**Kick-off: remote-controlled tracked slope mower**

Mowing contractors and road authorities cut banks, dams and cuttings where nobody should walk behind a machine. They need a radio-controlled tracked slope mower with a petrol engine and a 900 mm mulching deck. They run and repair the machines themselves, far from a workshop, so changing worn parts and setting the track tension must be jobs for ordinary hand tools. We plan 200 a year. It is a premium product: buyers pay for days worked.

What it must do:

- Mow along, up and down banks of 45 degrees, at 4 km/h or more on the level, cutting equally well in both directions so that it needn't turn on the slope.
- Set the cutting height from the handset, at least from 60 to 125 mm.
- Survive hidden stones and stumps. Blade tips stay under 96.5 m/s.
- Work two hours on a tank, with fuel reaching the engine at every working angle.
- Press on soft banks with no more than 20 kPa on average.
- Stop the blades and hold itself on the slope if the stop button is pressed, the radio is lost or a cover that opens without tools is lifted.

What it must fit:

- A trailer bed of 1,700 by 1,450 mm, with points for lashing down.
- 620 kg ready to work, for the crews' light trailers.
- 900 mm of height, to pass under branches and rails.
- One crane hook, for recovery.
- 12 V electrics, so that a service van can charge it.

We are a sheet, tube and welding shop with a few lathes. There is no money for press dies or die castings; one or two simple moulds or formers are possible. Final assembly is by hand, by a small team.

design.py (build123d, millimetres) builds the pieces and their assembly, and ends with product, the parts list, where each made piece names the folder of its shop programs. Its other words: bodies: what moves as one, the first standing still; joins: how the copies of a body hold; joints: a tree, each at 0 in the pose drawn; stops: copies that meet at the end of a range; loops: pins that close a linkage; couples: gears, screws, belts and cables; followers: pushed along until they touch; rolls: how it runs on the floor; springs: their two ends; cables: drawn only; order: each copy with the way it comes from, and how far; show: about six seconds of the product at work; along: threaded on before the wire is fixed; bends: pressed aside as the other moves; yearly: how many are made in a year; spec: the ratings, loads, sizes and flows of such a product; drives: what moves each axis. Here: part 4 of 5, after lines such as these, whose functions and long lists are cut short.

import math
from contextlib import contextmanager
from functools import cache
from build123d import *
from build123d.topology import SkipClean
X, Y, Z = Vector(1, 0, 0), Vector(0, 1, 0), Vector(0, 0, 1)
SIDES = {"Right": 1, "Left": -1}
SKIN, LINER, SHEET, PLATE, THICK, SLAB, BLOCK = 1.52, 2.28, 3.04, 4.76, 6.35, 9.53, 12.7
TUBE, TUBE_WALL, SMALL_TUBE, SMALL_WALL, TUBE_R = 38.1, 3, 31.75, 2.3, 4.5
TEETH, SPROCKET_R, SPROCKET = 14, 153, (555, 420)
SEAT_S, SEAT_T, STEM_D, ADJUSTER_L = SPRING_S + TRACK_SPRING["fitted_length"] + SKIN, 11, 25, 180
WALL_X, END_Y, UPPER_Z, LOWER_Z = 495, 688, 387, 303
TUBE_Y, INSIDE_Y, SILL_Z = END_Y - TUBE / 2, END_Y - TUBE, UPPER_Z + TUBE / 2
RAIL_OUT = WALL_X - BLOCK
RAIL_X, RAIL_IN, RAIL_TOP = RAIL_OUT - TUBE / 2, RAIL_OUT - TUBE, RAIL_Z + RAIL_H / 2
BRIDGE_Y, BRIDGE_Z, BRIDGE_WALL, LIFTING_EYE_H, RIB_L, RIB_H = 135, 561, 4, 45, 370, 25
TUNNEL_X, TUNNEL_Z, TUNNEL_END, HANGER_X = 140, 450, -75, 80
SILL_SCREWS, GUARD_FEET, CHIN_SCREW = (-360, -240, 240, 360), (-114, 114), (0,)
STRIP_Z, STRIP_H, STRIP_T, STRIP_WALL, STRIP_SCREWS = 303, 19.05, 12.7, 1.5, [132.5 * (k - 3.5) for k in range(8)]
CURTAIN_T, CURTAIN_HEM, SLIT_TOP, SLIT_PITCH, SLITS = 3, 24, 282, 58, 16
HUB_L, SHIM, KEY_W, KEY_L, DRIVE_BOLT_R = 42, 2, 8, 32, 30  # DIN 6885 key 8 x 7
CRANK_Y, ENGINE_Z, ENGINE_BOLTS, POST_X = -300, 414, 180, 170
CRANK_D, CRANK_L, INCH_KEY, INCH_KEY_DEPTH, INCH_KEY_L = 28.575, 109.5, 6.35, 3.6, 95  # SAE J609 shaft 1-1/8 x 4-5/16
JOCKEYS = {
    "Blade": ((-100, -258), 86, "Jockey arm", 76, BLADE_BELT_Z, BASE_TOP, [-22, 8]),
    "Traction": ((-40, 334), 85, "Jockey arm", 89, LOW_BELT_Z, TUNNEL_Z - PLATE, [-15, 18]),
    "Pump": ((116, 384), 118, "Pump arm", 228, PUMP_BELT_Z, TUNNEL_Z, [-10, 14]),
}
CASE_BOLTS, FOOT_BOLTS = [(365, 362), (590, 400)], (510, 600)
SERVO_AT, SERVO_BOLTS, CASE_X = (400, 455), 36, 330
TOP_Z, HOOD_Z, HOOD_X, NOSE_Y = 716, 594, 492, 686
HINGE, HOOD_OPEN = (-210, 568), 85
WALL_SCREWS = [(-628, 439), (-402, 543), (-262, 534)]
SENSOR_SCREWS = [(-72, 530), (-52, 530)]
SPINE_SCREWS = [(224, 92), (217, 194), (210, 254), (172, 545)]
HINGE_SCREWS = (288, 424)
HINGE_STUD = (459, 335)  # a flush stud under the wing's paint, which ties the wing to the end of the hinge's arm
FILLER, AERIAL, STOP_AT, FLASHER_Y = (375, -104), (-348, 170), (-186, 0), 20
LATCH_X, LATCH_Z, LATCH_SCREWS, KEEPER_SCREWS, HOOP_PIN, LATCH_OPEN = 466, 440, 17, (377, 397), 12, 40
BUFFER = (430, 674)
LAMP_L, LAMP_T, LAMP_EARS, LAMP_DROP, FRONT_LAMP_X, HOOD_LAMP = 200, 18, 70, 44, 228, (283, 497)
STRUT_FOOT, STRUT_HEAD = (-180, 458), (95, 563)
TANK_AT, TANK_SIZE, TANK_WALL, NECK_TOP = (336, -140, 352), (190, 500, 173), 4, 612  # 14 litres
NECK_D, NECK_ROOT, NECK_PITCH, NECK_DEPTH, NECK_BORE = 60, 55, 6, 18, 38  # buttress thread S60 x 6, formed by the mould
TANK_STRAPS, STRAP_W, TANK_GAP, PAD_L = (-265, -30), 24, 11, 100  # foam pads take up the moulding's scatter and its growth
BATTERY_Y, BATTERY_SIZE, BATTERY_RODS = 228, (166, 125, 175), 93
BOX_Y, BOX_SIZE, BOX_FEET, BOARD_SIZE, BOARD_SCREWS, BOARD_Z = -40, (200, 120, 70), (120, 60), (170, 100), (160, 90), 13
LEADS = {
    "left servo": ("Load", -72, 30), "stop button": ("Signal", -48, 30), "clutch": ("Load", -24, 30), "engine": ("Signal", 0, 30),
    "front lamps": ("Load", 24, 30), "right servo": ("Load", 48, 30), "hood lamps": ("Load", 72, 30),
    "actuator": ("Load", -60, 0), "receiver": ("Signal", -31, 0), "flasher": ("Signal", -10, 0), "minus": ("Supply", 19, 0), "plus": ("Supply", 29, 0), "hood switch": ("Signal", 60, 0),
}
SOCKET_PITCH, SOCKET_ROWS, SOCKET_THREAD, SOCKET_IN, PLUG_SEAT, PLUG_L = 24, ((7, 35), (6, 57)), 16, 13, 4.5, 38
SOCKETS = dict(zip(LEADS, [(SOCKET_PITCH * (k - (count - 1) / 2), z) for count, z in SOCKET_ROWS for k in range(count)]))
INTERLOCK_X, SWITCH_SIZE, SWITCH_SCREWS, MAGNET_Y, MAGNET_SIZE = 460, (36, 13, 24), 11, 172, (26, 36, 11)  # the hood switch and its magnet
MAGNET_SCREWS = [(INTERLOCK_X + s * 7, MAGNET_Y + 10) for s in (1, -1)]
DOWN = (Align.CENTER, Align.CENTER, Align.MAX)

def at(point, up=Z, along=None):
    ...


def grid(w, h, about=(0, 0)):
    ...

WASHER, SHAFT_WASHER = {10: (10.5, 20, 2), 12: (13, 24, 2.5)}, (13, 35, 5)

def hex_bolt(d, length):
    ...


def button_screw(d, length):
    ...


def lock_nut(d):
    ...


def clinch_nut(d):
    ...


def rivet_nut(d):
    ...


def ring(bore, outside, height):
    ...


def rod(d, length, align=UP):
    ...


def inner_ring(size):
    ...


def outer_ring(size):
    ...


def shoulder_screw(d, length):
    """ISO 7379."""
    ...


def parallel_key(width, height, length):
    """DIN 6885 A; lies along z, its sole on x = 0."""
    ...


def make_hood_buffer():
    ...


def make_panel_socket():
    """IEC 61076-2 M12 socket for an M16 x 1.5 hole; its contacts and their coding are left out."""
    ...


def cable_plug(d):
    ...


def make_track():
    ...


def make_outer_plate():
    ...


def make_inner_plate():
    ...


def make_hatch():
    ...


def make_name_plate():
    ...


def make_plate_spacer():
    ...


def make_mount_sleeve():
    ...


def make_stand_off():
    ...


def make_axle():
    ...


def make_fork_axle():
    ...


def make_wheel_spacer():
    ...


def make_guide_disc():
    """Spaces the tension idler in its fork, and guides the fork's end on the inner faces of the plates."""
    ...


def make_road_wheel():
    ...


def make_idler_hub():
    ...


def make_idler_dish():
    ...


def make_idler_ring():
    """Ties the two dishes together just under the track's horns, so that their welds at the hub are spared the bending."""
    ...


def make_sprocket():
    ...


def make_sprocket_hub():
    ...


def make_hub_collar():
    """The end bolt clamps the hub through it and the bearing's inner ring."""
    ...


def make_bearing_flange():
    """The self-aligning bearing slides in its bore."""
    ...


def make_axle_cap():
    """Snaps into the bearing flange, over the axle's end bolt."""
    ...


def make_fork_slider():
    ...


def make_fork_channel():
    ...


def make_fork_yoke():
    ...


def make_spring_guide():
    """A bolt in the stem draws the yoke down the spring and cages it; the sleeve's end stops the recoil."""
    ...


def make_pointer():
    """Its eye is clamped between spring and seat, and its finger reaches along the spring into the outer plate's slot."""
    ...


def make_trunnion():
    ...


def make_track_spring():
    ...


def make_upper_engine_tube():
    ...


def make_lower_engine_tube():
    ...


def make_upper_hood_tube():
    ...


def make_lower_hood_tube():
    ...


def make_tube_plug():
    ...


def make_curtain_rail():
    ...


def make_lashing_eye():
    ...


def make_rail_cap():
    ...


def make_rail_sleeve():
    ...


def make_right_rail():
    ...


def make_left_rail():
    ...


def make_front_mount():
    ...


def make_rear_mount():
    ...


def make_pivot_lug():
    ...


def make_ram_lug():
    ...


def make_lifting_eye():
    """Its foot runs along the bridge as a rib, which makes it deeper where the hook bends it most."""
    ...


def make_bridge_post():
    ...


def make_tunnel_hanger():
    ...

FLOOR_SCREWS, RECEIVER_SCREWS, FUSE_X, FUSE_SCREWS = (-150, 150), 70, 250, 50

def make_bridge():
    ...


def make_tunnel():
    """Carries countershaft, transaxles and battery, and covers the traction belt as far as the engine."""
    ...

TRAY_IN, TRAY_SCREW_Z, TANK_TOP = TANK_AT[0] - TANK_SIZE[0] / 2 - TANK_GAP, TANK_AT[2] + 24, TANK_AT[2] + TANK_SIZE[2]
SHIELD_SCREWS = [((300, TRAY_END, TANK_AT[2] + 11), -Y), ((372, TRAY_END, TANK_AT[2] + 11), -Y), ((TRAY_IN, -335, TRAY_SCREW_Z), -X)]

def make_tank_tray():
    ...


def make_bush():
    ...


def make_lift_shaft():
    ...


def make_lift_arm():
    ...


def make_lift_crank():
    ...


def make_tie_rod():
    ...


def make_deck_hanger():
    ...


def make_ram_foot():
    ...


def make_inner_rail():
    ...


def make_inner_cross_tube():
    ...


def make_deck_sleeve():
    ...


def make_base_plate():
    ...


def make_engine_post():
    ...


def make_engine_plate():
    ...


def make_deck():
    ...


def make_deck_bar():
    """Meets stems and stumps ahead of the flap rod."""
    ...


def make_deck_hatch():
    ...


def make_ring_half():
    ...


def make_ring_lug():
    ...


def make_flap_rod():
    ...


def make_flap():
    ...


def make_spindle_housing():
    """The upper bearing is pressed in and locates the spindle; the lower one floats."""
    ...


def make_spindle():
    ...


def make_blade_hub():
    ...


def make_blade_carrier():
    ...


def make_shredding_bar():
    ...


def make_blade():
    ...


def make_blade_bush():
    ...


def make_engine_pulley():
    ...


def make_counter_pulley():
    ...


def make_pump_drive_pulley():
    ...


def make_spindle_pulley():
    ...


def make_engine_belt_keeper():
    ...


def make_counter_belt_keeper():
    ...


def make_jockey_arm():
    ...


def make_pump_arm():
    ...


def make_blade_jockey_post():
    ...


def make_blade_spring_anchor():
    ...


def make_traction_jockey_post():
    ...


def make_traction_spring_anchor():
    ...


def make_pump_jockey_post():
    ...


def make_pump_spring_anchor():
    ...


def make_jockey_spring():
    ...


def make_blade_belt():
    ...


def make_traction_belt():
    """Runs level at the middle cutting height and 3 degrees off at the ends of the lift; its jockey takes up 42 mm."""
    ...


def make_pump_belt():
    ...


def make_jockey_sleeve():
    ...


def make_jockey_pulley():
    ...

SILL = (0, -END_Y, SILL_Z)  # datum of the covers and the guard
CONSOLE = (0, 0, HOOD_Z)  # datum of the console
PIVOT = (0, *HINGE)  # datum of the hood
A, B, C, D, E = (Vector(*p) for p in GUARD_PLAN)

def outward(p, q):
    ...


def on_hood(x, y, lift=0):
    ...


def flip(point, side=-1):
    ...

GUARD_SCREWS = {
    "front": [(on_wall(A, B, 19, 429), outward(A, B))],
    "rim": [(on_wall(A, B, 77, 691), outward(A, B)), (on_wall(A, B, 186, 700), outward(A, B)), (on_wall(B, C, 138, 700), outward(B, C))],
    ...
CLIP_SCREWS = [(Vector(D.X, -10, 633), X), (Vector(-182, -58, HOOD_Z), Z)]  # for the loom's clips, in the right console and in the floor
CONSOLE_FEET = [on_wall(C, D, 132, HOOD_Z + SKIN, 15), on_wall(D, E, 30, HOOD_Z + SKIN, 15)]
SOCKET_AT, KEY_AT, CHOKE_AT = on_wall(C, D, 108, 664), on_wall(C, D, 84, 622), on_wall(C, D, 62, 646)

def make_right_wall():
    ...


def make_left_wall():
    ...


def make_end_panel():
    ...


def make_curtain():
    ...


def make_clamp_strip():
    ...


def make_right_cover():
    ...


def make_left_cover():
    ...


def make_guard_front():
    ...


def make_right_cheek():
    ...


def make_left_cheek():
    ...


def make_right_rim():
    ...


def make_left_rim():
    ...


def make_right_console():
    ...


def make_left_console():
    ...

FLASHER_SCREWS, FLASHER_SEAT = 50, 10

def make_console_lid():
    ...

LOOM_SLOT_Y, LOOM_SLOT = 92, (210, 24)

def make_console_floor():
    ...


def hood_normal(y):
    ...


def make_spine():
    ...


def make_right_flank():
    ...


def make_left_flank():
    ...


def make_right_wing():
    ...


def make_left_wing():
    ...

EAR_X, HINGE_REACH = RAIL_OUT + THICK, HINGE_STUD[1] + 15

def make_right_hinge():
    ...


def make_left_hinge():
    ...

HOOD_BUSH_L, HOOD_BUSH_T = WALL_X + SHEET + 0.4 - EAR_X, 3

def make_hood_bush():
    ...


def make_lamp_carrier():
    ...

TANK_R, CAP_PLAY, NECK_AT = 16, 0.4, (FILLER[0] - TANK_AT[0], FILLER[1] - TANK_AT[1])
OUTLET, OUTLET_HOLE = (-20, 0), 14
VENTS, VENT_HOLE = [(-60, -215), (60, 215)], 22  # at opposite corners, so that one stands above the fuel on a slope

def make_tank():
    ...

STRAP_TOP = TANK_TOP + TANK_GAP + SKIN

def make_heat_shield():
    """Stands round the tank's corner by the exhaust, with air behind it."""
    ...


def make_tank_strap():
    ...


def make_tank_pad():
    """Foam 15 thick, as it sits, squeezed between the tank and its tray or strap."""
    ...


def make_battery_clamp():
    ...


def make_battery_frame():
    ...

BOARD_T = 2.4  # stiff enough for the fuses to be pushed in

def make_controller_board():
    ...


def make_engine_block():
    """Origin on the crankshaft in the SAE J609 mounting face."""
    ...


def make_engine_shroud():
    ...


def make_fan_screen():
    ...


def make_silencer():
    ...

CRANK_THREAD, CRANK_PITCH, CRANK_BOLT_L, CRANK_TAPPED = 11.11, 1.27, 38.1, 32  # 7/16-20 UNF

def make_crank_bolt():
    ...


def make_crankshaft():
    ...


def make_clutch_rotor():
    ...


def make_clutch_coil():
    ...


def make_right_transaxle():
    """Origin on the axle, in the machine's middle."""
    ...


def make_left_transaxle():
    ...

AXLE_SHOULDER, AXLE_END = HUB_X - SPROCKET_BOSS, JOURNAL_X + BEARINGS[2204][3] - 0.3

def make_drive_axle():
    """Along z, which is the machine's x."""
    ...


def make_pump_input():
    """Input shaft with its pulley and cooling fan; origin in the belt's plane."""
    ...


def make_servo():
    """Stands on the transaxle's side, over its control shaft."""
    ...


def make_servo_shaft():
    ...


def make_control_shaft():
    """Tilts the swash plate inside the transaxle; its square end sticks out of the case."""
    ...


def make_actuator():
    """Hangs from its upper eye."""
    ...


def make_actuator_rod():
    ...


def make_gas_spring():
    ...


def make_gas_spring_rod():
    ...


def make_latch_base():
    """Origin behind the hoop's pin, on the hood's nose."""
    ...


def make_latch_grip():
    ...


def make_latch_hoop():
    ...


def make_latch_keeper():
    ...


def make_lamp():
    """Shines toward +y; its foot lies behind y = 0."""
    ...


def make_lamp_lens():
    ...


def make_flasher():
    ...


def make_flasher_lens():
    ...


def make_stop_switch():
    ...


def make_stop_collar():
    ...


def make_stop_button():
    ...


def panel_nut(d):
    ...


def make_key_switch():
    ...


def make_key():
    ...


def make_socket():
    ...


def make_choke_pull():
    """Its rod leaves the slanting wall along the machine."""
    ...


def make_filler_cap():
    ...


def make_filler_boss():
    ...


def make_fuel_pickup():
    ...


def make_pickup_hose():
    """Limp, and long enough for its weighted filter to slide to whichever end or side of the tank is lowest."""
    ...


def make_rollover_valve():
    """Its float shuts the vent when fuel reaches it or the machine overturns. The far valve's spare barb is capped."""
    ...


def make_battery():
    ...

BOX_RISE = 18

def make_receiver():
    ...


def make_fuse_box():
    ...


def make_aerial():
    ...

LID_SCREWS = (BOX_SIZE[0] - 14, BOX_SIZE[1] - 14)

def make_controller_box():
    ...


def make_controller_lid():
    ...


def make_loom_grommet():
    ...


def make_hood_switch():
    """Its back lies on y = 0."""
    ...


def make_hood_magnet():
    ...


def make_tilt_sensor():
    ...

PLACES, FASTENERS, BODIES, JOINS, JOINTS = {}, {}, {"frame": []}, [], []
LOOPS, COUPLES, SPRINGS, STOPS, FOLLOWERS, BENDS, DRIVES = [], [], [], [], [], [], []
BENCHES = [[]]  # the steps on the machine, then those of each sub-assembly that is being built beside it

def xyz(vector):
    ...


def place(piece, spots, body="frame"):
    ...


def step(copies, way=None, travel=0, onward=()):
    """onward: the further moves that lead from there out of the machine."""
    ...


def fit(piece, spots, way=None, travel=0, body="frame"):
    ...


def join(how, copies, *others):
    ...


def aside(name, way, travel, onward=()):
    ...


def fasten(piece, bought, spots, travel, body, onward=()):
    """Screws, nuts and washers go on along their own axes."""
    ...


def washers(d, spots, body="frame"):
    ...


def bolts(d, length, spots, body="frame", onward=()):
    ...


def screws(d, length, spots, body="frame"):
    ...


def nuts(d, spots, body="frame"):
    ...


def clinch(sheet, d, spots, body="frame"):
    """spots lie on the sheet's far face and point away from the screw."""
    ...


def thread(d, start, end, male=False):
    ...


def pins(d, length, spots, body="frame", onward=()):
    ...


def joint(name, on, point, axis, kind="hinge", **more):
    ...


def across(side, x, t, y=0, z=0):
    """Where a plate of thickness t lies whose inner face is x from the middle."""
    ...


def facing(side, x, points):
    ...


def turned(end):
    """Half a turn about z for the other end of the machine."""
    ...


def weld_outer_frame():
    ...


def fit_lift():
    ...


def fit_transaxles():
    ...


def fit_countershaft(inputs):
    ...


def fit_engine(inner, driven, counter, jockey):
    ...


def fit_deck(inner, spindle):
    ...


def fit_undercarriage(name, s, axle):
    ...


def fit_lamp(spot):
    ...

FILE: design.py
def fit_lamps():
    for s in (1, -1):
        fit_lamp(turned(-1) * Pos(s * FRONT_LAMP_X, INSIDE_Y, LOWER_Z + LAMP_DROP))
        x, z = s * HOOD_LAMP[0], HOOD_LAMP[1]
        carrier = fit("Lamp carrier", (x, INSIDE_Y, (UPPER_Z + z - LAMP_DROP) / 2), -Y, 40)
        clinch(carrier, 6, [at((x + e * LAMP_EARS, INSIDE_Y, z - LAMP_DROP), Y) for e in (1, -1)])
        screws(6, 12, [at((x + e * LAMP_EARS, INSIDE_Y - SHEET, UPPER_Z), -Y) for e in (1, -1)])
        fit_lamp(Pos(x, INSIDE_Y - SHEET, z))


def fit_tank(tray):
    x, y, z = TANK_AT
    reach, half = TANK_SIZE[1] / 2 + TANK_GAP, TANK_SIZE[0] / 2 + TANK_GAP
    for e in (1, -1):
        join("glue", fit("Tank pad", at((x, y + e * reach, z + TANK_R + STRAP_W / 2 + 4), -e * Y, X), -e * Y, 20), tray)
    fit("Heat shield", TANK_AT, Z, 200)
    screws(6, 10, [at(Vector(p) + way * SKIN, way) for p, way in SHIELD_SCREWS])
    with aside("tank", Z, 300):
        tank = fit("Tank", TANK_AT)
        outlet = Pos(x + OUTLET[0], y + OUTLET[1], TANK_TOP)
        BENCHES[-1].append({"put": place("Pickup hose", outlet), "in_place": "threaded"})
        join("snap", fit("Fuel pickup", outlet, Z, 40), tank)
        join("snap", fit("Rollover valve", [(x + p[0], y + p[1], TANK_TOP) for p in VENTS], Z, 40), tank)
    for k, y in enumerate(TANK_STRAPS):
        with aside(f"tank strap {k + 1}", Z, 200):
            strap = fit("Tank strap", (x, y, STRAP_TOP))
            for spot in (at((x, y, STRAP_TOP - SKIN), -Z, X), *(at((x + s * half, y, z + 100), -s * X, Z) for s in (1, -1))):
                join("glue", fit("Tank pad", spot, Y, 30), strap)
    screws(6, 10, [at((TRAY_IN - SKIN, y, TRAY_SCREW_Z), -X) for y in TANK_STRAPS])
    screws(6, 12, [at((RAIL_X, y, RAIL_TOP + SKIN)) for y in TANK_STRAPS])
    mouth, turns = Vector(*FILLER, NECK_TOP), 3.5
    cap = joint("filler cap", "frame", mouth, Z, "screw", pitch=NECK_PITCH, range=[0, 360 * turns], comes_out=True)
    step([copy for name in ("Filler cap", "Filler boss") for copy in place(name, mouth, cap)], Z, turns * NECK_PITCH)
    BENCHES[-1][-1].update(lead=NECK_PITCH, at=xyz(mouth))


def fit_battery():
    top = TUNNEL_Z + BATTERY_SIZE[2]
    fit("Battery frame", (0, BATTERY_Y, TUNNEL_Z), Z, 30)
    fasten("Battery rod", {"bought": "ROD M6x200"}, [at((s * BATTERY_RODS, BATTERY_Y, top + PLATE + 8)) for s in (1, -1)], 200, "frame")
    nuts(6, [at((s * BATTERY_RODS, BATTERY_Y, TUNNEL_Z - PLATE), -Z) for s in (1, -1)])
    fasten("Lock nut M6", {"bought": "ISO7040 M6"}, [at((s * BATTERY_RODS, BATTERY_Y, TUNNEL_Z + PLATE)) for s in (1, -1)], 200, "frame")
    fit("Battery", (0, BATTERY_Y, TUNNEL_Z), Z, 200)
    fit("Battery clamp", (0, BATTERY_Y, top), Z, 30)
    nuts(6, [at((s * BATTERY_RODS, BATTERY_Y, top + PLATE)) for s in (1, -1)])


def clip_screw(sheet, point, way, t):
    clinch(sheet, 6, behind([at(point, way)], t))
    screws(6, 10, [at(point, way)])


def fit_electrics():
    back = BRIDGE_Y + TUBE / 2
    for name, x, half in (("Receiver", AERIAL[0], RECEIVER_SCREWS), ("Fuse box", FUSE_X, FUSE_SCREWS)):
        spot = (x, back, BRIDGE_Z)
        step(place(name, spot) + (place("Aerial", (*AERIAL, BRIDGE_Z + BOX_RISE)) if name == "Receiver" else []), Z, 140)
        screws(6, 12, [at((x + s * half, back + 4, BRIDGE_Z), Y) for s in (1, -1)])
    fit("Hood switch", (INTERLOCK_X, back, BRIDGE_Z), Y, 40)
    screws(4, 20, [at((INTERLOCK_X + s * SWITCH_SCREWS, back + SWITCH_SIZE[1], BRIDGE_Z), Y) for s in (1, -1)])
    seat = Pos(0, BOX_Y, HOOD_Z)
    sockets = {kind: [seat * at((x, BOX_SIZE[1] / 2, z), Y, X) for lead, (x, z) in SOCKETS.items() if LEADS[lead][0] == kind] for kind in ("Signal", "Load", "Supply")}
    with aside("console floor", Z, 200):
        floor = fit("Console floor", CONSOLE)
        clinch(floor, 6, behind([at(flip(p, s)) for p in CONSOLE_FEET for s in (1, -1)], SKIN + SHEET))
        clip_screw(floor, *CLIP_SCREWS[1], SHEET)
        fit("Loom grommet", (0, LOOM_SLOT_Y, HOOD_Z), Z, 20)
        fit("Controller box", seat, Z, 30)
        screws(4, 10, [seat * at((*p, -SHEET), -Z) for p in grid(*BOX_FEET)])
        fit("Controller board", seat * Pos(Z=BOARD_Z), Z, 90)
        screws(3, 8, [seat * Pos(*p, BOARD_Z + BOARD_T) for p in grid(*BOARD_SCREWS)])
        for kind, spots in sockets.items():
            fit(f"{kind} socket", spots, Y, 30)
        fit("Controller lid", seat * Pos(Z=BOX_SIZE[2]), Z, 30)
        screws(4, 12, [seat * Pos(*p, BOX_SIZE[2] + 4) for p in grid(*LID_SCREWS)])
        stop = at((*STOP_AT, HOOD_Z))
        step([copy for name in ("Stop switch", "Stop collar", "Stop button") for copy in place(name, stop)], Z, 70)
        fit("Panel nut M22", stop * at((0, 0, -SHEET), -Z), -Z, 60)
    screws(6, 12, [at((x, BRIDGE_Y - TUBE / 2 - SHEET, BRIDGE_Z), -Y) for x in FLOOR_SCREWS])
    for lead, (x, z) in SOCKETS.items():
        step(place(f"{LEADS[lead][0]} plug", seat * at((x, BOX_SIZE[1] / 2 + PLUG_SEAT, z), Y, X)), Y, 14, [Z * 120])


# ---- body

def guard_screws(side, *kinds):
    return [at(flip(p, side), flip(n, side)) for kind in kinds for p, n in GUARD_SCREWS[kind]]


def behind(spots, depth):
    return [spot * at((0, 0, -depth), -Z) for spot in spots]


def fit_walls():
    for name, s in SIDES.items():
        face = WALL_X + SHEET
        fit(f"{name} wall", across(s, WALL_X, SHEET), s * X, 200)
        bolts(10, 16, washers(10, facing(s, face, [(e * TUBE_Y, z) for e in (1, -1) for z in (UPPER_Z, LOWER_Z)])))
    fit("Tilt sensor", (-WALL_X, sum(y for y, _ in SENSOR_SCREWS) / 2, SENSOR_SCREWS[0][1]), Z, 100)
    screws(4, 10, facing(-1, face, SENSOR_SCREWS))


def fit_ends(hood_tube):
    for e in (1, -1):
        fit("End panel", turned(-e) * Pos(SILL), e * Y, 80)
        for k in range(2):
            fit("Curtain", Pos(0, e * (END_Y + SLAB + (k + 0.5) * CURTAIN_T), STRIP_Z) * turned(e) * Rot(Z=180 * k), e * Y, 80)
        y = END_Y + SLAB + 2 * CURTAIN_T
        fit("Clamp strip", (0, e * (y + STRIP_T / 2), STRIP_Z), e * Y, 60)
        screws(6, 25, [at((x, e * (y + STRIP_T), STRIP_Z), e * Y) for x in STRIP_SCREWS])
    screws(6, 12, [at((x, TUBE_Y, SILL_Z + SKIN)) for x in SILL_SCREWS + CHIN_SCREW])
    buffers = join("glue", fit("Hood buffer", [at((s * BUFFER[0], BUFFER[1], SILL_Z), -Z) for s in (1, -1)], Z, 40), hood_tube)
    fit("Latch keeper", [(s * LATCH_X, END_Y, UPPER_Z) for s in (1, -1)], Y, 40)
    screws(5, 12, [at((s * LATCH_X, END_Y + 2, z), Y) for s in (1, -1) for z in KEEPER_SCREWS])
    return buffers


def panel_switch(name, d, spot):
    step(place(name, spot) + (place("Key", spot) if name == "Key switch" else []), spot.z_axis.direction, 40)
    fit(f"Panel nut M{d}", behind([spot], SKIN), -spot.z_axis.direction, 40)


def fit_guard():
    wall_screws = {s: facing(s, WALL_X + SHEET, WALL_SCREWS) for s in (1, -1)}
    for name, s in SIDES.items():
        with aside(f"{name.lower()} cover", Z, 320):
            cover = fit(f"{name} cover", SILL)
            clinch(cover, 6, behind(wall_screws[s], SHEET + SKIN) + behind(guard_screws(s, "cover"), 2 * SKIN))
        screws(6, 10, wall_screws[s])
    screws(6, 12, [at((x, -TUBE_Y, SILL_Z + 2 * SKIN)) for x in SILL_SCREWS])
    with aside("guard front", -Y, 120):
        front = fit("Guard front", SILL)
        clinch(front, 6, behind(guard_screws(1, "front") + guard_screws(-1, "front"), 2 * SKIN))
    screws(6, 12, [at((x, -TUBE_Y, SILL_Z + 2 * SKIN)) for x in GUARD_FEET])
    for name, s in SIDES.items():
        on_slant = lambda p: at(flip(p, s), flip(outward(C, D), s), Z)
        with aside(f"{name.lower()} console", Z, 200):
            console = fit(f"{name} console", CONSOLE)
            clinch(console, 6, behind(guard_screws(s, "console", "top"), 2 * SKIN))
            if s > 0:
                clip_screw(console, *CLIP_SCREWS[0], SKIN)
            for switch, d, point in (("Key switch", 16, KEY_AT), ("Choke pull", 10, CHOKE_AT)) if s > 0 else (("Socket", 20, SOCKET_AT),):
                panel_switch(switch, d, on_slant(point))
        screws(6, 10, [at(flip(p, s)) for p in CONSOLE_FEET])
        with aside(f"{name.lower()} cheek", s * X, 30):
            fit(f"{name} cheek", SILL)
            with aside(f"{name.lower()} rim", Z, 60):
                clinch(fit(f"{name} rim", SILL), 6, behind(guard_screws(s, "rim"), 2 * SKIN))
            screws(6, 10, guard_screws(s, "rim"))
        screws(6, 10, guard_screws(s, "front", "cover", "console"))
    with aside("console lid", Z, 80):
        lid = fit("Console lid", CONSOLE)
        clinch(lid, 6, behind(guard_screws(1, "lid") + guard_screws(-1, "lid"), 2 * SKIN))
        flasher_screws = [at((s * FLASHER_SCREWS, FLASHER_Y, TOP_Z + FLASHER_SEAT)) for s in (1, -1)]
        clinch(lid, 4, behind(flasher_screws, FLASHER_SEAT + SKIN))
        step(place("Flasher", (0, FLASHER_Y, TOP_Z)) + place("Flasher lens", (0, FLASHER_Y, TOP_Z)), Z, 30)
        screws(4, 16, flasher_screws)
    screws(6, 10, guard_screws(1, "lid", "top") + guard_screws(-1, "lid", "top"))


def fit_hood(buffers):
    hood = joint("hood", "frame", PIVOT, X, range=[0, HOOD_OPEN], after={f"{name.lower()} latch": LATCH_OPEN for name in SIDES})
    feet, heads = ({s: Vector(s * (RAIL_OUT - 6), *p) for s in (1, -1)} for p in (STRUT_FOOT, STRUT_HEAD))
    seams = {s: [at(on_hood(s * x, y), hood_normal(y)) for x, y in SPINE_SCREWS] for s in (1, -1)}
    seats = {s: Pos(s * LATCH_X, NOSE_Y, LATCH_Z) for s in (1, -1)}
    ears = {s: [seat * at((e * LATCH_SCREWS, 2, -8), Y) for e in (1, -1)] for s, seat in seats.items()}
    with aside(hood, Z, 330):
        spine = fit("Spine", PIVOT, body=hood)
        for name, s in SIDES.items():
            clinch(join("weld", fit(f"{name} flank", PIVOT, s * X, 60, hood), spine), 6, behind(seams[s], 2 * SKIN), hood)
        for (name, s), buffer in zip(SIDES.items(), buffers):
            with aside(f"{name.lower()} wing", s * X, 200):
                wing = fit(f"{name} wing", PIVOT, body=hood)
                clinch(wing, 4, behind(ears[s], 2 + SKIN), hood)
                up = hood_normal(HINGE_STUD[1])
                stud = at(flip(on_hood(*HINGE_STUD), s), -up)
                join("press", fit("Clinch stud M6x16", stud, up, 20, hood), wing)
                fit(f"{name} hinge", PIVOT, -up, 60, hood)
                nuts(6, [stud * Pos(Z=SKIN + THICK)], hood)
                screws(6, 10, [at(on_hood(s * x, HINGE[0])) for x in HINGE_SCREWS], hood)
                if s > 0:
                    low = HOOD_Z - SKIN - THICK - MAGNET_SIZE[2]
                    fit("Hood magnet", (INTERLOCK_X, MAGNET_Y, low), -Z, 30, hood)
                    screws(4, 16, [at((*p, low), -Z) for p in MAGNET_SCREWS], hood)
            screws(6, 10, seams[s], hood)
            STOPS.append({"joint": hood, "at": 0, "between": [*wing, buffer]})
            foot, head = feet[s], heads[s]
            tube = joint(f"{name.lower()} gas spring", "frame", foot, X)
            ram = joint(f"{name.lower()} gas spring rod", tube, head, head - foot, "slide")
            step(place("Gas spring", at(foot, head - foot, X), tube) + place("Gas spring rod", at(head, foot - head, X), ram), -Z, 60)
            pins(8, 12, [at(head - X * s * 6, -s * X)], hood)
            LOOPS.append({"between": [hood, ram], "at": xyz(head), "axis": xyz(X)})
    for name, s in SIDES.items():
        pins(8, 12, [at(feet[s] - X * s * 6, -s * X)], "frame", [Z * 90, -Y * 100, Z * 200])
        fit("Hood bush", facing(s, EAR_X, [HINGE]), s * X, 30, hood)
        bolts(8, 30, facing(s, EAR_X + HOOD_BUSH_L + HOOD_BUSH_T, [HINGE]), hood)
        nuts(8, behind(facing(s, EAR_X, [HINGE]), THICK), hood)
        pin = seats[s] * Pos(Y=HOOP_PIN)
        latch = joint(f"{name.lower()} latch", hood, pin.position, X, range=[0, LATCH_OPEN], holds_by="hand")
        step(place("Latch base", seats[s], hood) + place("Latch grip", seats[s], hood) + place("Latch hoop", pin, latch), Y, 40)
        screws(4, 8, ears[s], hood)


def assemble():
    hood_tube, tray = weld_outer_frame()
    fit_lamps()
    axles, inputs = fit_transaxles()
    counter, jockey = fit_countershaft(inputs)
    fit_battery()
    inner, driven = fit_lift()
    fit_engine(inner, driven, counter, jockey)
    fit_deck(inner, driven["spindle"][0])
    fit_tank(tray)
    fit_electrics()
    fit_walls()
    for name, side in SIDES.items():
        fit_undercarriage(name, side, axles[side])
    fit_hood(fit_ends(hood_tube))
    fit_guard()


assemble()

if __name__ == "__main__":
    assembly = Compound(children=[
        *[spot * make_right_rail() for spot in PLACES["Right rail"]],  # Right rail
        *[spot * make_rail_cap() for spot in PLACES["Rail cap"]],  # Rail cap
        *[spot * make_lower_hood_tube() for spot in PLACES["Lower hood tube"]],  # Lower hood tube
        *[spot * make_tube_plug() for spot in PLACES["Tube plug"]],  # Tube plug
        *[spot * make_upper_hood_tube() for spot in PLACES["Upper hood tube"]],  # Upper hood tube
        *[spot * make_curtain_rail() for spot in PLACES["Curtain rail"]],  # Curtain rail
        *[spot * make_lashing_eye() for spot in PLACES["Lashing eye"]],  # Lashing eye
        *[spot * make_lower_engine_tube() for spot in PLACES["Lower engine tube"]],  # Lower engine tube
        *[spot * make_upper_engine_tube() for spot in PLACES["Upper engine tube"]],  # Upper engine tube
        *[spot * make_left_rail() for spot in PLACES["Left rail"]],  # Left rail
        *[spot * make_front_mount() for spot in PLACES["Front mount"]],  # Front mount
        *[spot * make_rear_mount() for spot in PLACES["Rear mount"]],  # Rear mount
        *[spot * make_rail_sleeve() for spot in PLACES["Rail sleeve"]],  # Rail sleeve
        *[spot * make_pivot_lug() for spot in PLACES["Pivot lug"]],  # Pivot lug
        *[spot * make_bush() for spot in PLACES["Bush"]],  # Bush
        *[spot * make_bridge_post() for spot in PLACES["Bridge post"]],  # Bridge post
        *[spot * make_bridge() for spot in PLACES["Bridge"]],  # Bridge
        *[spot * make_lifting_eye() for spot in PLACES["Lifting eye"]],  # Lifting eye
        *[spot * make_ram_lug() for spot in PLACES["Ram lug"]],  # Ram lug
        *[spot * make_tunnel_hanger() for spot in PLACES["Tunnel hanger"]],  # Tunnel hanger
        *[spot * make_tunnel() for spot in PLACES["Tunnel"]],  # Tunnel
        *[spot * make_tank_tray() for spot in PLACES["Tank tray"]],  # Tank tray
        *[spot * make_pump_jockey_post() for spot in PLACES["Pump jockey post"]],  # Pump jockey post
        *[spot * make_pump_spring_anchor() for spot in PLACES["Pump spring anchor"]],  # Pump spring anchor
        *[spot * make_traction_jockey_post() for spot in PLACES["Traction jockey post"]],  # Traction jockey post
        *[spot * make_traction_spring_anchor() for spot in PLACES["Traction spring anchor"]],  # Traction spring anchor
        *[spot * make_lamp() for spot in PLACES["Lamp"]],  # Lamp
        *[spot * make_lamp_lens() for spot in PLACES["Lamp lens"]],  # Lamp lens
        *[spot * make_lamp_carrier() for spot in PLACES["Lamp carrier"]],  # Lamp carrier
        *[spot * make_right_transaxle() for spot in PLACES["Right transaxle"]],  # Right transaxle
        *[spot * make_drive_axle() for spot in PLACES["Drive axle"]],  # Drive axle
        *[spot * make_pump_input() for spot in PLACES["Pump input"]],  # Pump input
        *[spot * make_control_shaft() for spot in PLACES["Control shaft"]],  # Control shaft
        *[spot * make_servo() for spot in PLACES["Servo"]],  # Servo
        *[spot * make_servo_shaft() for spot in PLACES["Servo shaft"]],  # Servo shaft
        *[spot * make_left_transaxle() for spot in PLACES["Left transaxle"]],  # Left transaxle
        *[spot * make_spindle() for spot in PLACES["Spindle"]],  # Spindle
        *[spot * inner_ring(6205) for spot in PLACES["Inner ring 6205"]],  # Inner ring 6205

        *[spot * outer_ring(6205) for spot in PLACES["Outer ring 6205"]],  # Outer ring 6205
        *[spot * make_spindle_housing() for spot in PLACES["Spindle housing"]],  # Spindle housing
        *[spot * ring(25.1, 33, SHIM) for spot in PLACES["Support washer"]],  # Support washer
        *[spot * parallel_key(KEY_W, 7, KEY_L) for spot in PLACES["Spindle key"]],  # Spindle key
        *[spot * make_counter_pulley() for spot in PLACES["Counter pulley"]],  # Counter pulley
        *[spot * make_pump_drive_pulley() for spot in PLACES["Pump drive pulley"]],  # Pump drive pulley
        *[spot * ring(*SHAFT_WASHER) for spot in PLACES["Shaft washer"]],  # Shaft washer
        *[spot * make_pump_arm() for spot in PLACES["Pump arm"]],  # Pump arm
        *[spot * make_jockey_sleeve() for spot in PLACES["Jockey sleeve"]],  # Jockey sleeve
        *[spot * make_jockey_pulley() for spot in PLACES["Jockey pulley"]],  # Jockey pulley
        *[spot * make_jockey_spring() for spot in PLACES["Jockey spring"]],  # Jockey spring
        *[spot * make_pump_belt() for spot in PLACES["Pump belt"]],  # Pump belt
        *[spot * make_jockey_arm() for spot in PLACES["Jockey arm"]],  # Jockey arm
        *[spot * make_battery_frame() for spot in PLACES["Battery frame"]],  # Battery frame
        *[spot * make_battery() for spot in PLACES["Battery"]],  # Battery
        *[spot * make_battery_clamp() for spot in PLACES["Battery clamp"]],  # Battery clamp
        *[spot * make_tie_rod() for spot in PLACES["Tie rod"]],  # Tie rod
        *[spot * make_lift_shaft() for spot in PLACES["Lift shaft"]],  # Lift shaft
        *[spot * make_lift_arm() for spot in PLACES["Lift arm"]],  # Lift arm
        *[spot * make_lift_crank() for spot in PLACES["Lift crank"]],  # Lift crank
        *[spot * make_actuator() for spot in PLACES["Actuator"]],  # Actuator
        *[spot * make_actuator_rod() for spot in PLACES["Actuator rod"]],  # Actuator rod
        *[spot * make_inner_rail() for spot in PLACES["Inner rail"]],  # Inner rail
        *[spot * make_inner_cross_tube() for spot in PLACES["Inner cross tube"]],  # Inner cross tube
        *[spot * make_deck_sleeve() for spot in PLACES["Deck sleeve"]],  # Deck sleeve
        *[spot * make_deck_hanger() for spot in PLACES["Deck hanger"]],  # Deck hanger
        *[spot * make_ram_foot() for spot in PLACES["Ram foot"]],  # Ram foot
        *[spot * make_base_plate() for spot in PLACES["Base plate"]],  # Base plate
        *[spot * make_engine_post() for spot in PLACES["Engine post"]],  # Engine post
        *[spot * make_blade_jockey_post() for spot in PLACES["Blade jockey post"]],  # Blade jockey post
        *[spot * make_blade_spring_anchor() for spot in PLACES["Blade spring anchor"]],  # Blade spring anchor
        *[spot * make_engine_plate() for spot in PLACES["Engine plate"]],  # Engine plate
        *[spot * make_spindle_pulley() for spot in PLACES["Spindle pulley"]],  # Spindle pulley
        *[spot * make_engine_block() for spot in PLACES["Engine block"]],  # Engine block
        *[spot * make_engine_shroud() for spot in PLACES["Engine shroud"]],  # Engine shroud
        *[spot * make_fan_screen() for spot in PLACES["Fan screen"]],  # Fan screen
        *[spot * make_silencer() for spot in PLACES["Silencer"]],  # Silencer
        *[spot * make_crankshaft() for spot in PLACES["Crankshaft"]],  # Crankshaft
        *[spot * parallel_key(INCH_KEY, INCH_KEY, INCH_KEY_L) for spot in PLACES["Inch key"]],  # Inch key
        *[spot * make_engine_pulley() for spot in PLACES["Engine pulley"]],  # Engine pulley
        *[spot * make_traction_belt() for spot in PLACES["Traction belt"]],  # Traction belt
        *[spot * make_engine_belt_keeper() for spot in PLACES["Engine belt keeper"]],  # Engine belt keeper
        *[spot * make_counter_belt_keeper() for spot in PLACES["Counter belt keeper"]],  # Counter belt keeper
        *[spot * make_clutch_rotor() for spot in PLACES["Clutch rotor"]],  # Clutch rotor
        *[spot * make_clutch_coil() for spot in PLACES["Clutch coil"]],  # Clutch coil
        *[spot * make_crank_bolt() for spot in PLACES["Crank bolt"]],  # Crank bolt
        *[spot * make_blade_belt() for spot in PLACES["Blade belt"]],  # Blade belt
        *[spot * make_deck() for spot in PLACES["Deck"]],  # Deck
        *[spot * make_deck_bar() for spot in PLACES["Deck bar"]],  # Deck bar
        *[spot * make_deck_hatch() for spot in PLACES["Deck hatch"]],  # Deck hatch
        *[spot * make_ring_half() for spot in PLACES["Ring half"]],  # Ring half
        *[spot * make_ring_lug() for spot in PLACES["Ring lug"]],  # Ring lug
        *[spot * make_flap_rod() for spot in PLACES["Flap rod"]],  # Flap rod
        *[spot * make_flap() for spot in PLACES["Flap"]],  # Flap
        *[spot * make_blade_hub() for spot in PLACES["Blade hub"]],  # Blade hub
        *[spot * make_shredding_bar() for spot in PLACES["Shredding bar"]],  # Shredding bar
        *[spot * make_blade_carrier() for spot in PLACES["Blade carrier"]],  # Blade carrier
        *[spot * make_blade() for spot in PLACES["Blade"]],  # Blade
        *[spot * make_blade_bush() for spot in PLACES["Blade bush"]],  # Blade bush
        *[spot * make_heat_shield() for spot in PLACES["Heat shield"]],  # Heat shield
        *[spot * make_tank() for spot in PLACES["Tank"]],  # Tank
        *[spot * make_fuel_pickup() for spot in PLACES["Fuel pickup"]],  # Fuel pickup
        *[spot * make_pickup_hose() for spot in PLACES["Pickup hose"]],  # Pickup hose
        *[spot * make_rollover_valve() for spot in PLACES["Rollover valve"]],  # Rollover valve
        *[spot * make_tank_strap() for spot in PLACES["Tank strap"]],  # Tank strap
        *[spot * make_tank_pad() for spot in PLACES["Tank pad"]],  # Tank pad
        *[spot * make_filler_cap() for spot in PLACES["Filler cap"]],  # Filler cap
        *[spot * make_filler_boss() for spot in PLACES["Filler boss"]],  # Filler boss
        *[spot * make_receiver() for spot in PLACES["Receiver"]],  # Receiver
        *[spot * make_aerial() for spot in PLACES["Aerial"]],  # Aerial
        *[spot * make_fuse_box() for spot in PLACES["Fuse box"]],  # Fuse box
        *[spot * make_hood_switch() for spot in PLACES["Hood switch"]],  # Hood switch
        *[spot * make_console_floor() for spot in PLACES["Console floor"]],  # Console floor
        *[spot * make_loom_grommet() for spot in PLACES["Loom grommet"]],  # Loom grommet
        *[spot * make_controller_box() for spot in PLACES["Controller box"]],  # Controller box
        *[spot * make_controller_board() for spot in PLACES["Controller board"]],  # Controller board
        *[spot * make_controller_lid() for spot in PLACES["Controller lid"]],  # Controller lid
        *[spot * make_panel_socket() for spot in PLACES["Signal socket"]],  # Signal socket
        *[spot * cable_plug(16) for spot in PLACES["Signal plug"]],  # Signal plug
        *[spot * make_panel_socket() for spot in PLACES["Load socket"]],  # Load socket
        *[spot * cable_plug(20) for spot in PLACES["Load plug"]],  # Load plug
        *[spot * make_panel_socket() for spot in PLACES["Supply socket"]],  # Supply socket
        *[spot * cable_plug(18) for spot in PLACES["Supply plug"]],  # Supply plug
        *[spot * make_stop_switch() for spot in PLACES["Stop switch"]],  # Stop switch
        *[spot * make_stop_collar() for spot in PLACES["Stop collar"]],  # Stop collar
        *[spot * make_stop_button() for spot in PLACES["Stop button"]],  # Stop button
        *[spot * panel_nut(22) for spot in PLACES["Panel nut M22"]],  # Panel nut M22
        *[spot * make_right_wall() for spot in PLACES["Right wall"]],  # Right wall
        *[spot * make_left_wall() for spot in PLACES["Left wall"]],  # Left wall
        *[spot * make_tilt_sensor() for spot in PLACES["Tilt sensor"]],  # Tilt sensor
        *[spot * make_inner_plate() for spot in PLACES["Inner plate"]],  # Inner plate
        *[spot * make_stand_off() for spot in PLACES["Stand-off"]],  # Stand-off
        *[spot * make_plate_spacer() for spot in PLACES["Plate spacer"]],  # Plate spacer
        *[spot * make_axle() for spot in PLACES["Axle"]],  # Axle
        *[spot * inner_ring(6004) for spot in PLACES["Inner ring 6004"]],  # Inner ring 6004
        *[spot * outer_ring(6004) for spot in PLACES["Outer ring 6004"]],  # Outer ring 6004
        *[spot * make_road_wheel() for spot in PLACES["Road wheel"]],  # Road wheel
        *[spot * make_wheel_spacer() for spot in PLACES["Wheel spacer"]],  # Wheel spacer
        *[spot * make_idler_hub() for spot in PLACES["Idler hub"]],  # Idler hub
        *[spot * make_idler_dish() for spot in PLACES["Idler dish"]],  # Idler dish
        *[spot * make_idler_ring() for spot in PLACES["Idler ring"]],  # Idler ring
        *[spot * make_sprocket_hub() for spot in PLACES["Sprocket hub"]],  # Sprocket hub
        *[spot * make_sprocket() for spot in PLACES["Sprocket"]],  # Sprocket
        *[spot * make_hub_collar() for spot in PLACES["Hub collar"]],  # Hub collar
        *[spot * make_bearing_flange() for spot in PLACES["Bearing flange"]],  # Bearing flange
        *[spot * make_axle_cap() for spot in PLACES["Axle cap"]],  # Axle cap
        *[spot * inner_ring(2204) for spot in PLACES["Inner ring 2204"]],  # Inner ring 2204
        *[spot * outer_ring(2204) for spot in PLACES["Outer ring 2204"]],  # Outer ring 2204
        *[spot * make_trunnion() for spot in PLACES["Trunnion"]],  # Trunnion
        *[spot * make_spring_guide() for spot in PLACES["Spring guide"]],  # Spring guide
        *[spot * make_pointer() for spot in PLACES["Pointer"]],  # Pointer
        *[spot * make_track_spring() for spot in PLACES["Track spring"]],  # Track spring
        *[spot * make_fork_yoke() for spot in PLACES["Fork yoke"]],  # Fork yoke
        *[spot * make_fork_slider() for spot in PLACES["Fork slider"]],  # Fork slider
        *[spot * make_fork_axle() for spot in PLACES["Fork axle"]],  # Fork axle
        *[spot * make_guide_disc() for spot in PLACES["Guide disc"]],  # Guide disc
        *[spot * make_fork_channel() for spot in PLACES["Fork channel"]],  # Fork channel
        *[spot * make_track() for spot in PLACES["Track"]],  # Track
        *[spot * make_mount_sleeve() for spot in PLACES["Mount sleeve"]],  # Mount sleeve
        *[spot * make_outer_plate() for spot in PLACES["Outer plate"]],  # Outer plate
        *[spot * make_hatch() for spot in PLACES["Hatch"]],  # Hatch
        *[spot * make_name_plate() for spot in PLACES["Name plate"]],  # Name plate
        *[spot * make_end_panel() for spot in PLACES["End panel"]],  # End panel
        *[spot * make_curtain() for spot in PLACES["Curtain"]],  # Curtain
        *[spot * make_clamp_strip() for spot in PLACES["Clamp strip"]],  # Clamp strip
        *[spot * make_hood_buffer() for spot in PLACES["Hood buffer"]],  # Hood buffer
        *[spot * make_latch_keeper() for spot in PLACES["Latch keeper"]],  # Latch keeper
        *[spot * make_spine() for spot in PLACES["Spine"]],  # Spine
        *[spot * make_right_flank() for spot in PLACES["Right flank"]],  # Right flank
        *[spot * make_left_flank() for spot in PLACES["Left flank"]],  # Left flank
        *[spot * make_right_wing() for spot in PLACES["Right wing"]],  # Right wing
        *[spot * make_right_hinge() for spot in PLACES["Right hinge"]],  # Right hinge
        *[spot * make_hood_magnet() for spot in PLACES["Hood magnet"]],  # Hood magnet
        *[spot * make_gas_spring() for spot in PLACES["Gas spring"]],  # Gas spring
        *[spot * make_gas_spring_rod() for spot in PLACES["Gas spring rod"]],  # Gas spring rod
        *[spot * make_left_wing() for spot in PLACES["Left wing"]],  # Left wing
        *[spot * make_left_hinge() for spot in PLACES["Left hinge"]],  # Left hinge
        *[spot * make_hood_bush() for spot in PLACES["Hood bush"]],  # Hood bush
        *[spot * make_latch_base() for spot in PLACES["Latch base"]],  # Latch base
        *[spot * make_latch_grip() for spot in PLACES["Latch grip"]],  # Latch grip
        *[spot * make_latch_hoop() for spot in PLACES["Latch hoop"]],  # Latch hoop
        *[spot * make_right_cover() for spot in PLACES["Right cover"]],  # Right cover
        *[spot * make_left_cover() for spot in PLACES["Left cover"]],  # Left cover
        *[spot * make_guard_front() for spot in PLACES["Guard front"]],  # Guard front
        *[spot * make_right_console() for spot in PLACES["Right console"]],  # Right console
        *[spot * make_key_switch() for spot in PLACES["Key switch"]],  # Key switch
        *[spot * make_key() for spot in PLACES["Key"]],  # Key
        *[spot * panel_nut(16) for spot in PLACES["Panel nut M16"]],  # Panel nut M16
        *[spot * make_choke_pull() for spot in PLACES["Choke pull"]],  # Choke pull
        *[spot * panel_nut(10) for spot in PLACES["Panel nut M10"]],  # Panel nut M10
        *[spot * make_right_cheek() for spot in PLACES["Right cheek"]],  # Right cheek
        *[spot * make_right_rim() for spot in PLACES["Right rim"]],  # Right rim
        *[spot * make_left_console() for spot in PLACES["Left console"]],  # Left console
        *[spot * make_socket() for spot in PLACES["Socket"]],  # Socket
        *[spot * panel_nut(20) for spot in PLACES["Panel nut M20"]],  # Panel nut M20
        *[spot * make_left_cheek() for spot in PLACES["Left cheek"]],  # Left cheek
        *[spot * make_left_rim() for spot in PLACES["Left rim"]],  # Left rim
        *[spot * make_console_lid() for spot in PLACES["Console lid"]],  # Console lid
        *[spot * make_flasher() for spot in PLACES["Flasher"]],  # Flasher
        *[spot * make_flasher_lens() for spot in PLACES["Flasher lens"]],  # Flasher lens
        *[spot * rod(6, 200, DOWN) for spot in PLACES["Battery rod"]],  # Battery rod
        *[spot * hex_bolt(10, 16) for spot in PLACES["Bolt M10x16"]],  # Bolt M10x16
        *[spot * hex_bolt(10, 20) for spot in PLACES["Bolt M10x20"]],  # Bolt M10x20
        *[spot * hex_bolt(10, 25) for spot in PLACES["Bolt M10x25"]],  # Bolt M10x25
        *[spot * hex_bolt(10, 30) for spot in PLACES["Bolt M10x30"]],  # Bolt M10x30
        *[spot * hex_bolt(10, 35) for spot in PLACES["Bolt M10x35"]],  # Bolt M10x35
        *[spot * hex_bolt(10, 55) for spot in PLACES["Bolt M10x55"]],  # Bolt M10x55
        *[spot * hex_bolt(10, 60) for spot in PLACES["Bolt M10x60"]],  # Bolt M10x60
        *[spot * hex_bolt(10, 80) for spot in PLACES["Bolt M10x80"]],  # Bolt M10x80
        *[spot * hex_bolt(12, 160) for spot in PLACES["Bolt M12x160"]],  # Bolt M12x160
        *[spot * hex_bolt(12, 25) for spot in PLACES["Bolt M12x25"]],  # Bolt M12x25
        *[spot * hex_bolt(12, 35) for spot in PLACES["Bolt M12x35"]],  # Bolt M12x35
        *[spot * hex_bolt(12, 40) for spot in PLACES["Bolt M12x40"]],  # Bolt M12x40
        *[spot * hex_bolt(12, 50) for spot in PLACES["Bolt M12x50"]],  # Bolt M12x50
        *[spot * hex_bolt(12, 60) for spot in PLACES["Bolt M12x60"]],  # Bolt M12x60
        *[spot * hex_bolt(16, ADJUSTER_L) for spot in PLACES["Bolt M16x180"]],  # Bolt M16x180
        *[spot * hex_bolt(6, 12) for spot in PLACES["Bolt M6x12"]],  # Bolt M6x12
        *[spot * hex_bolt(6, 16) for spot in PLACES["Bolt M6x16"]],  # Bolt M6x16
        *[spot * hex_bolt(8, 16) for spot in PLACES["Bolt M8x16"]],  # Bolt M8x16
        *[spot * hex_bolt(8, 20) for spot in PLACES["Bolt M8x20"]],  # Bolt M8x20
        *[spot * hex_bolt(8, 30) for spot in PLACES["Bolt M8x30"]],  # Bolt M8x30
        *[spot * hex_bolt(8, 35) for spot in PLACES["Bolt M8x35"]],  # Bolt M8x35
        *[spot * hex_bolt(8, 110) for spot in PLACES["Bolt M8x110"]],  # Bolt M8x110
        *[spot * button_screw(3, 8) for spot in PLACES["Button screw M3x8"]],  # Button screw M3x8
        *[spot * button_screw(4, 10) for spot in PLACES["Button screw M4x10"]],  # Button screw M4x10
        *[spot * button_screw(4, 12) for spot in PLACES["Button screw M4x12"]],  # Button screw M4x12
        *[spot * button_screw(4, 16) for spot in PLACES["Button screw M4x16"]],  # Button screw M4x16
        *[spot * button_screw(4, 20) for spot in PLACES["Button screw M4x20"]],  # Button screw M4x20
        *[spot * button_screw(4, 8) for spot in PLACES["Button screw M4x8"]],  # Button screw M4x8
        *[spot * button_screw(5, 12) for spot in PLACES["Button screw M5x12"]],  # Button screw M5x12
        *[spot * button_screw(6, 10) for spot in PLACES["Button screw M6x10"]],  # Button screw M6x10
        *[spot * button_screw(6, 12) for spot in PLACES["Button screw M6x12"]],  # Button screw M6x12
        *[spot * button_screw(6, 25) for spot in PLACES["Button screw M6x25"]],  # Button screw M6x25
        *[spot * clinch_nut(4) for spot in PLACES["Clinch nut M4"]],  # Clinch nut M4
        *[spot * clinch_nut(6) for spot in PLACES["Clinch nut M6"]],  # Clinch nut M6
        *[spot * rod(6, 16) for spot in PLACES["Clinch stud M6x16"]],  # Clinch stud M6x16
        *[spot * lock_nut(10) for spot in PLACES["Lock nut M10"]],  # Lock nut M10
        *[spot * lock_nut(12) for spot in PLACES["Lock nut M12"]],  # Lock nut M12
        *[spot * lock_nut(6) for spot in PLACES["Lock nut M6"]],  # Lock nut M6
        *[spot * lock_nut(8) for spot in PLACES["Lock nut M8"]],  # Lock nut M8
        *[spot * rivet_nut(5) for spot in PLACES["Rivet nut M5"]],  # Rivet nut M5
        *[spot * rivet_nut(6) for spot in PLACES["Rivet nut M6"]],  # Rivet nut M6
        *[spot * shoulder_screw(12, 16) for spot in PLACES["Shoulder screw 12x16"]],  # Shoulder screw 12x16
        *[spot * shoulder_screw(12, 40) for spot in PLACES["Shoulder screw 12x40"]],  # Shoulder screw 12x40
        *[spot * shoulder_screw(8, 12) for spot in PLACES["Shoulder screw 8x12"]],  # Shoulder screw 8x12
        *[spot * ring(*WASHER[10]) for spot in PLACES["Washer M10"]],  # Washer M10
        *[spot * ring(*WASHER[12]) for spot in PLACES["Washer M12"]],  # Washer M12
    ])


# ---------------------------------------------------------------- materials and the product

BLACK, ORANGE, ZINC = "#161616 paint", "#f79400 paint", "zinc steel"
STEEL, COLD_ROLLED, TURNING, SHAFTING, WEAR = "mild steel S235", "steel DC01", "free-cutting steel 11SMnPb30", "steel C45", "wear steel 450 HB"
WELDED = [
    "Right rail", "Left rail", "Rail cap", "Upper engine tube", "Lower engine tube", "Upper hood tube", "Lower hood tube", "Tube plug", "Curtain rail", "Lashing eye",
    "Front mount", "Rear mount", "Pivot lug", "Bridge post", "Bridge", "Lifting eye", "Ram lug", "Tunnel hanger", "Tunnel", "Tank tray",
    "Lift shaft", "Lift arm", "Lift crank", "Inner rail", "Inner cross tube", "Deck hanger", "Ram foot", "Base plate", "Engine post", "Engine plate",
    *(f"{name} {piece}" for name in JOCKEYS for piece in ("jockey post", "spring anchor")), "Inner plate", "Stand-off", "Mount sleeve", "Deck", "Deck bar",
]
MADE = [
    (STEEL, BLACK, [*WELDED, "Outer plate", "Hatch", "Right wall", "Left wall", "Deck hatch", "Tie rod", "Console floor", "Right hinge", "Left hinge", "Lamp carrier", "Battery frame", "Battery clamp"]),
    (STEEL, ORANGE, ["Name plate"]),
    (COLD_ROLLED, BLACK, ["End panel", "Guard front", "Right cheek", "Left cheek", "Right rim", "Left rim", "Right console", "Left console", "Console lid", "Spine"]),
    (COLD_ROLLED, ORANGE, ["Right cover", "Left cover", "Right wing", "Left wing"]),
    (COLD_ROLLED, ZINC, ["Flap", "Tank strap", "Heat shield", "Idler dish", "Pointer"]),
    (STEEL, ZINC, ["Clamp strip", "Fork channel", "Fork yoke", "Jockey arm", "Idler hub", "Idler ring", "Flap rod"]),
    (TURNING, ZINC, ["Plate spacer", "Road wheel", "Hub collar", "Bearing flange", "Spring guide", "Trunnion", "Hood bush", "Spindle housing", "Engine pulley", "Counter pulley", "Pump drive pulley", "Spindle pulley"]),
    (SHAFTING, ZINC, ["Axle", "Fork axle", "Sprocket hub", "Blade hub"]),
    (SHAFTING, "blackened steel", ["Spindle", "Blade bush"]),
    (WEAR, BLACK, ["Sprocket", "Blade carrier", "Shredding bar", "Blade"]),
    ("stainless steel 304", "stainless steel", ["Ring half", "Ring lug"]),
    ("phosphor bronze", "bronze", ["Bush"]),
    ("spring steel", ZINC, ["Track spring", "Jockey spring"]),
    ("rubber EPDM", "#2c2c2e rubber", ["Curtain"]),
    ("HDPE", "#b3401e plastic", ["Tank"]),
    ("FR4", "green", ["Controller board"]),
    (COLD_ROLLED, BLACK, ["Right flank", "Left flank"]),
    (STEEL, BLACK, ["Rail sleeve", "Deck sleeve", "Fork slider"]),
    (STEEL, ZINC, ["Pump arm", "Wheel spacer", "Engine belt keeper", "Counter belt keeper"]),
    (TURNING, "blackened steel", ["Guide disc"]),
]


def unit(name, material, finish, grams, **more):
    return {"bought": name, "material": material, "finish": finish, "grams": grams, **more}


def tapped(d, depth, points, way):
    return [thread(d, p, Vector(p) + way * depth) for p in points]


def transaxle(side):
    y0, z0 = SPROCKET
    threads = tapped(10, 22, [(side * TUNNEL_X, y - y0, z - z0) for y, z in CASE_BOLTS], side * X) + tapped(10, 22, [(side * RAIL_X, y - y0, RAIL_TOP - z0) for y in FOOT_BOLTS], Z)
    threads += tapped(6, 14, [(side * CASE_X, SERVO_AT[0] - y0 + e * SERVO_BOLTS, SERVO_AT[1] - z0) for e in (1, -1)], -side * X)
    return unit(TRANSAXLE, CAST, "aluminium", 13500, threads=threads)


def fine(d, pitch, z0, z1, male, x=0, y=0):
    return {"male": male, "d": d, "pitch": pitch, "from": [x, y, z0], "to": [x, y, z1]}


CAST, PLASTIC = "aluminium A380", "black plastic"
ENGINE = "petrol V-twin motor 724 cm3, 16.5 kW at 3300 rpm, vertical shaft 1-1/8 x 4-5/16, with 12 V solenoid starter, start and run relays, 16 A stator and silencer"
TRANSAXLE = "hydrostatic transaxle (variable pump, wheel motor, gears and 12 V spring brake), 40:1, 360 N m continuous, axle splined ISO 14 6 x 26 x 32, left or right hand"
CLUTCH = "electromagnetic clutch-brake 12 V 4 A, 1-1/8 inch bore, 6 inch B-section pulley"
SERVO = "rotary servo actuator 12 V 4 A, 12 N m, with position feedback and spring return"
ACTUATOR = "linear actuator 12 V 14 A, 4.5 kN, stroke 100, self-locking, with potentiometer and end switches"
JOCKEY, STRUT, LATCH = "flanged flat idler pulley 102 x 19 with sealed ball bearing and bore sleeve 10 x 50", "gas spring 18/8, stroke 140, 414 extended, 250 N, with eyes", "toggle latch with hoop and red grip"
LAMP, FLASHER, RADIO = "LED work lamp 12 V 12 W, 200 long", "amber LED flasher 12 V 6 W", "two-way radio receiver 2.4 GHz, 12 V, CAN and two stop contacts, IP65, with whip aerial"
CONNECTORS = {"Signal": "M12, 2 to 8 poles, 2 A", "Load": "M12 Power, 2 to 5 poles, 16 A", "Supply": "single-pole, 70 A, for 6 mm2"}
KEY_SWITCH, FILLER_CAP = "key switch 12 V 25 A, M16, with key", "sealed fuel cap S60 x 6 with NBR gasket and metal boss"
PICKUP = "fuel pickup with push-in grommet, 8 mm hose barb, and flexible hose with weighted filter"
STOP = "emergency stop button 22 mm, two NC contacts, with yellow collar"
BOUGHT = {
    "Track": unit("rubber track 150 x 72 with 48 steel links and cords", "rubber NR", "#232325 rubber", 30000),
    "Blade belt": unit("wrapped mower V-belt B47, 1240 long, aramid cord", "rubber CR", "black rubber", 230),
    "Traction belt": unit("wrapped mower V-belt A86, 2220 long, aramid cord", "rubber CR", "black rubber", 230),
    "Pump belt": unit("wrapped mower V-belt A55, 1430 long, aramid cord", "rubber CR", "black rubber", 150),
    "Engine block": unit(ENGINE, CAST, "aluminium", 32000, threads=tapped(10, 24, [(*p, 0) for p in grid(ENGINE_BOLTS, ENGINE_BOLTS)], Z)),
    "Engine shroud": unit(ENGINE, "PP", "#222224 plastic", 2200),
    "Fan screen": unit(ENGINE, "PP", "#222224 plastic", 300),
    "Silencer": unit(ENGINE, STEEL, "dark grey paint", 3500),
    "Crankshaft": unit(ENGINE, SHAFTING, "steel", 800, threads=[fine(CRANK_THREAD, CRANK_PITCH, -CRANK_L, CRANK_TAPPED - CRANK_L, False)]),
    "Crank bolt": unit("hexagon bolt 7/16-20 UNF x 1 1/2, grade 8", "alloy steel 42CrMo4", ZINC, 41, threads=[fine(CRANK_THREAD, CRANK_PITCH, 0, -CRANK_BOLT_L, True)]),
    "Clutch rotor": unit(CLUTCH, STEEL, ZINC, 3000),
    "Clutch coil": unit(CLUTCH, STEEL, ZINC, 1700),
    "Right transaxle": transaxle(1),
    "Left transaxle": transaxle(-1),
    "Drive axle": unit(TRANSAXLE, SHAFTING, "steel", 1400, threads=tapped(12, 26, [(0, 0, AXLE_END)], -Z)),
    "Pump input": unit(TRANSAXLE, STEEL, ZINC, 700),
    "Control shaft": unit(TRANSAXLE, SHAFTING, "steel", 31),
    "Servo": unit(SERVO, CAST, "black paint", 750),
    "Servo shaft": unit(SERVO, SHAFTING, "steel", 16),
    "Actuator": unit(ACTUATOR, CAST, "black paint", 3600),
    "Actuator rod": unit(ACTUATOR, "stainless steel 304", "stainless steel", 600),
    "Jockey sleeve": unit(JOCKEY, STEEL, ZINC, 115),
    "Jockey pulley": unit(JOCKEY, STEEL, ZINC, 420),
    "Gas spring": unit(STRUT, STEEL, "black paint", 170),
    "Gas spring rod": unit(STRUT, SHAFTING, "chrome", 100),
    "Latch base": unit(LATCH, STEEL, ZINC, 70),
    "Latch grip": unit(LATCH, "PVC", "#d01818 plastic", 6),
    "Latch hoop": unit(LATCH, STEEL, ZINC, 18),
    "Latch keeper": unit("catch plate for a toggle latch", STEEL, ZINC, 14),
    "Lamp": unit(LAMP, CAST, "black paint", 280),
    "Lamp lens": unit(LAMP, "PC", "white plastic", 25),
    "Flasher": unit(FLASHER, "PC", PLASTIC, 80),
    "Flasher lens": unit(FLASHER, "PC", "#c8501e plastic", 13),
    "Receiver": unit(RADIO, "PA6-GF30", PLASTIC, 450),
    "Aerial": unit(RADIO, "PA6", PLASTIC, 15),
    "Stop switch": unit(STOP, "PA6", PLASTIC, 40, threads=[fine(22, 1, 0, -12, True)]),
    "Stop collar": unit(STOP, "PA6", "yellow plastic", 12),
    "Stop button": unit(STOP, "PA6", "#e0201c plastic", 20),
    "Key switch": unit(KEY_SWITCH, "zinc", "chrome", 58, threads=[fine(16, 1, 0, -12, True)]),
    "Key": unit(KEY_SWITCH, "PA6", PLASTIC, 8),
    "Choke pull": unit("choke control with T-handle, M10", "PA6", PLASTIC, 90, threads=[fine(10, 1, 0, -12, True)]),
    "Socket": unit("charging socket 12 V 16 A with flap, M20", "PA6", PLASTIC, 35, threads=[fine(20, 1, 0, -12, True)]),
    **{f"Panel nut M{d}": unit(f"panel nut M{d} x 1", "brass C360", "nickel", d // 2, threads=[fine(d, 1, 0, 5, False)]) for d in (10, 16, 20, 22)},
    "Battery": unit("sealed lead battery 12 V 24 Ah", "PP", PLASTIC, 8000),
    "Fuse box": unit("sealed box with 150 A starter fuse, 40 A main fuse, blade fuses and key relay", "PA6-GF30", PLASTIC, 400),
    "Controller box": unit("die-cast enclosure 200 x 120 x 74, IP66", CAST, "grey paint", 560, threads=[
        *tapped(4, 12, [(*p, BOX_SIZE[2]) for p in grid(*LID_SCREWS)], -Z), *tapped(3, 8, [(*p, BOARD_Z) for p in grid(*BOARD_SCREWS)], -Z), *tapped(4, 7.6, [(*p, 0) for p in grid(*BOX_FEET)], Z),
        *(t | {"pitch": 1.5} for t in tapped(SOCKET_THREAD, 3, [(x, BOX_SIZE[1] / 2, z) for x, z in SOCKETS.values()], -Y))]),
    "Controller lid": unit("lid with gasket for the enclosure 200 x 120", CAST, "grey paint", 250),
    **{f"{kind} socket": unit(f"panel socket with pigtail, {rating}, keyed for its lead, M16 x 1.5, IP67", "brass C360", "nickel", 24, threads=[fine(SOCKET_THREAD, 1.5, 0, -SOCKET_IN, True), fine(12, 1, PLUG_SEAT, 14, True)])
       for kind, rating in CONNECTORS.items()},
    **{f"{kind} plug": unit(f"cable plug, {rating}, keyed, screw-locked, IP67", "PA6-GF30", PLASTIC, 16, threads=[fine(12, 1, 0, 14 - PLUG_SEAT, False)]) for kind, rating in CONNECTORS.items()},
    "Hood switch": unit("coded magnetic safety switch, two contacts 0.4 A, IP67", "PBT-GF30", PLASTIC, 25),
    "Hood magnet": unit("coded magnet for the safety switch", "PBT-GF30", PLASTIC, 22),
    "Tilt sensor": unit("two-axis inclinometer 12 V, CAN, IP67", "PA6-GF30", PLASTIC, 12, threads=tapped(4, 7.5, [(0, s * 10, 0) for s in (1, -1)], X)),
    "Filler cap": unit(FILLER_CAP, "HDPE", PLASTIC, 70),
    "Filler boss": unit(FILLER_CAP, CAST, "aluminium", 22),
    "Fuel pickup": unit(PICKUP, "PA6", PLASTIC, 12),
    "Pickup hose": unit(PICKUP, "rubber FKM", "black rubber", 45),
    "Rollover valve": unit("roll-over vent valve with float, push-in grommet and two 6 mm hose barbs", "acetal (POM)", PLASTIC, 18),
    "Tank pad": unit("self-adhesive closed-cell foam strip 24 x 15, 100 long, squeezed to 11", "foam", "black rubber", 5),
    "Loom grommet": unit("edge protection strip for 3 mm sheet, 500 long", "rubber EPDM", "black rubber", 19),
    "Axle cap": unit("snap-in dust cap for a 32 mm bore", "LDPE", PLASTIC, 4),
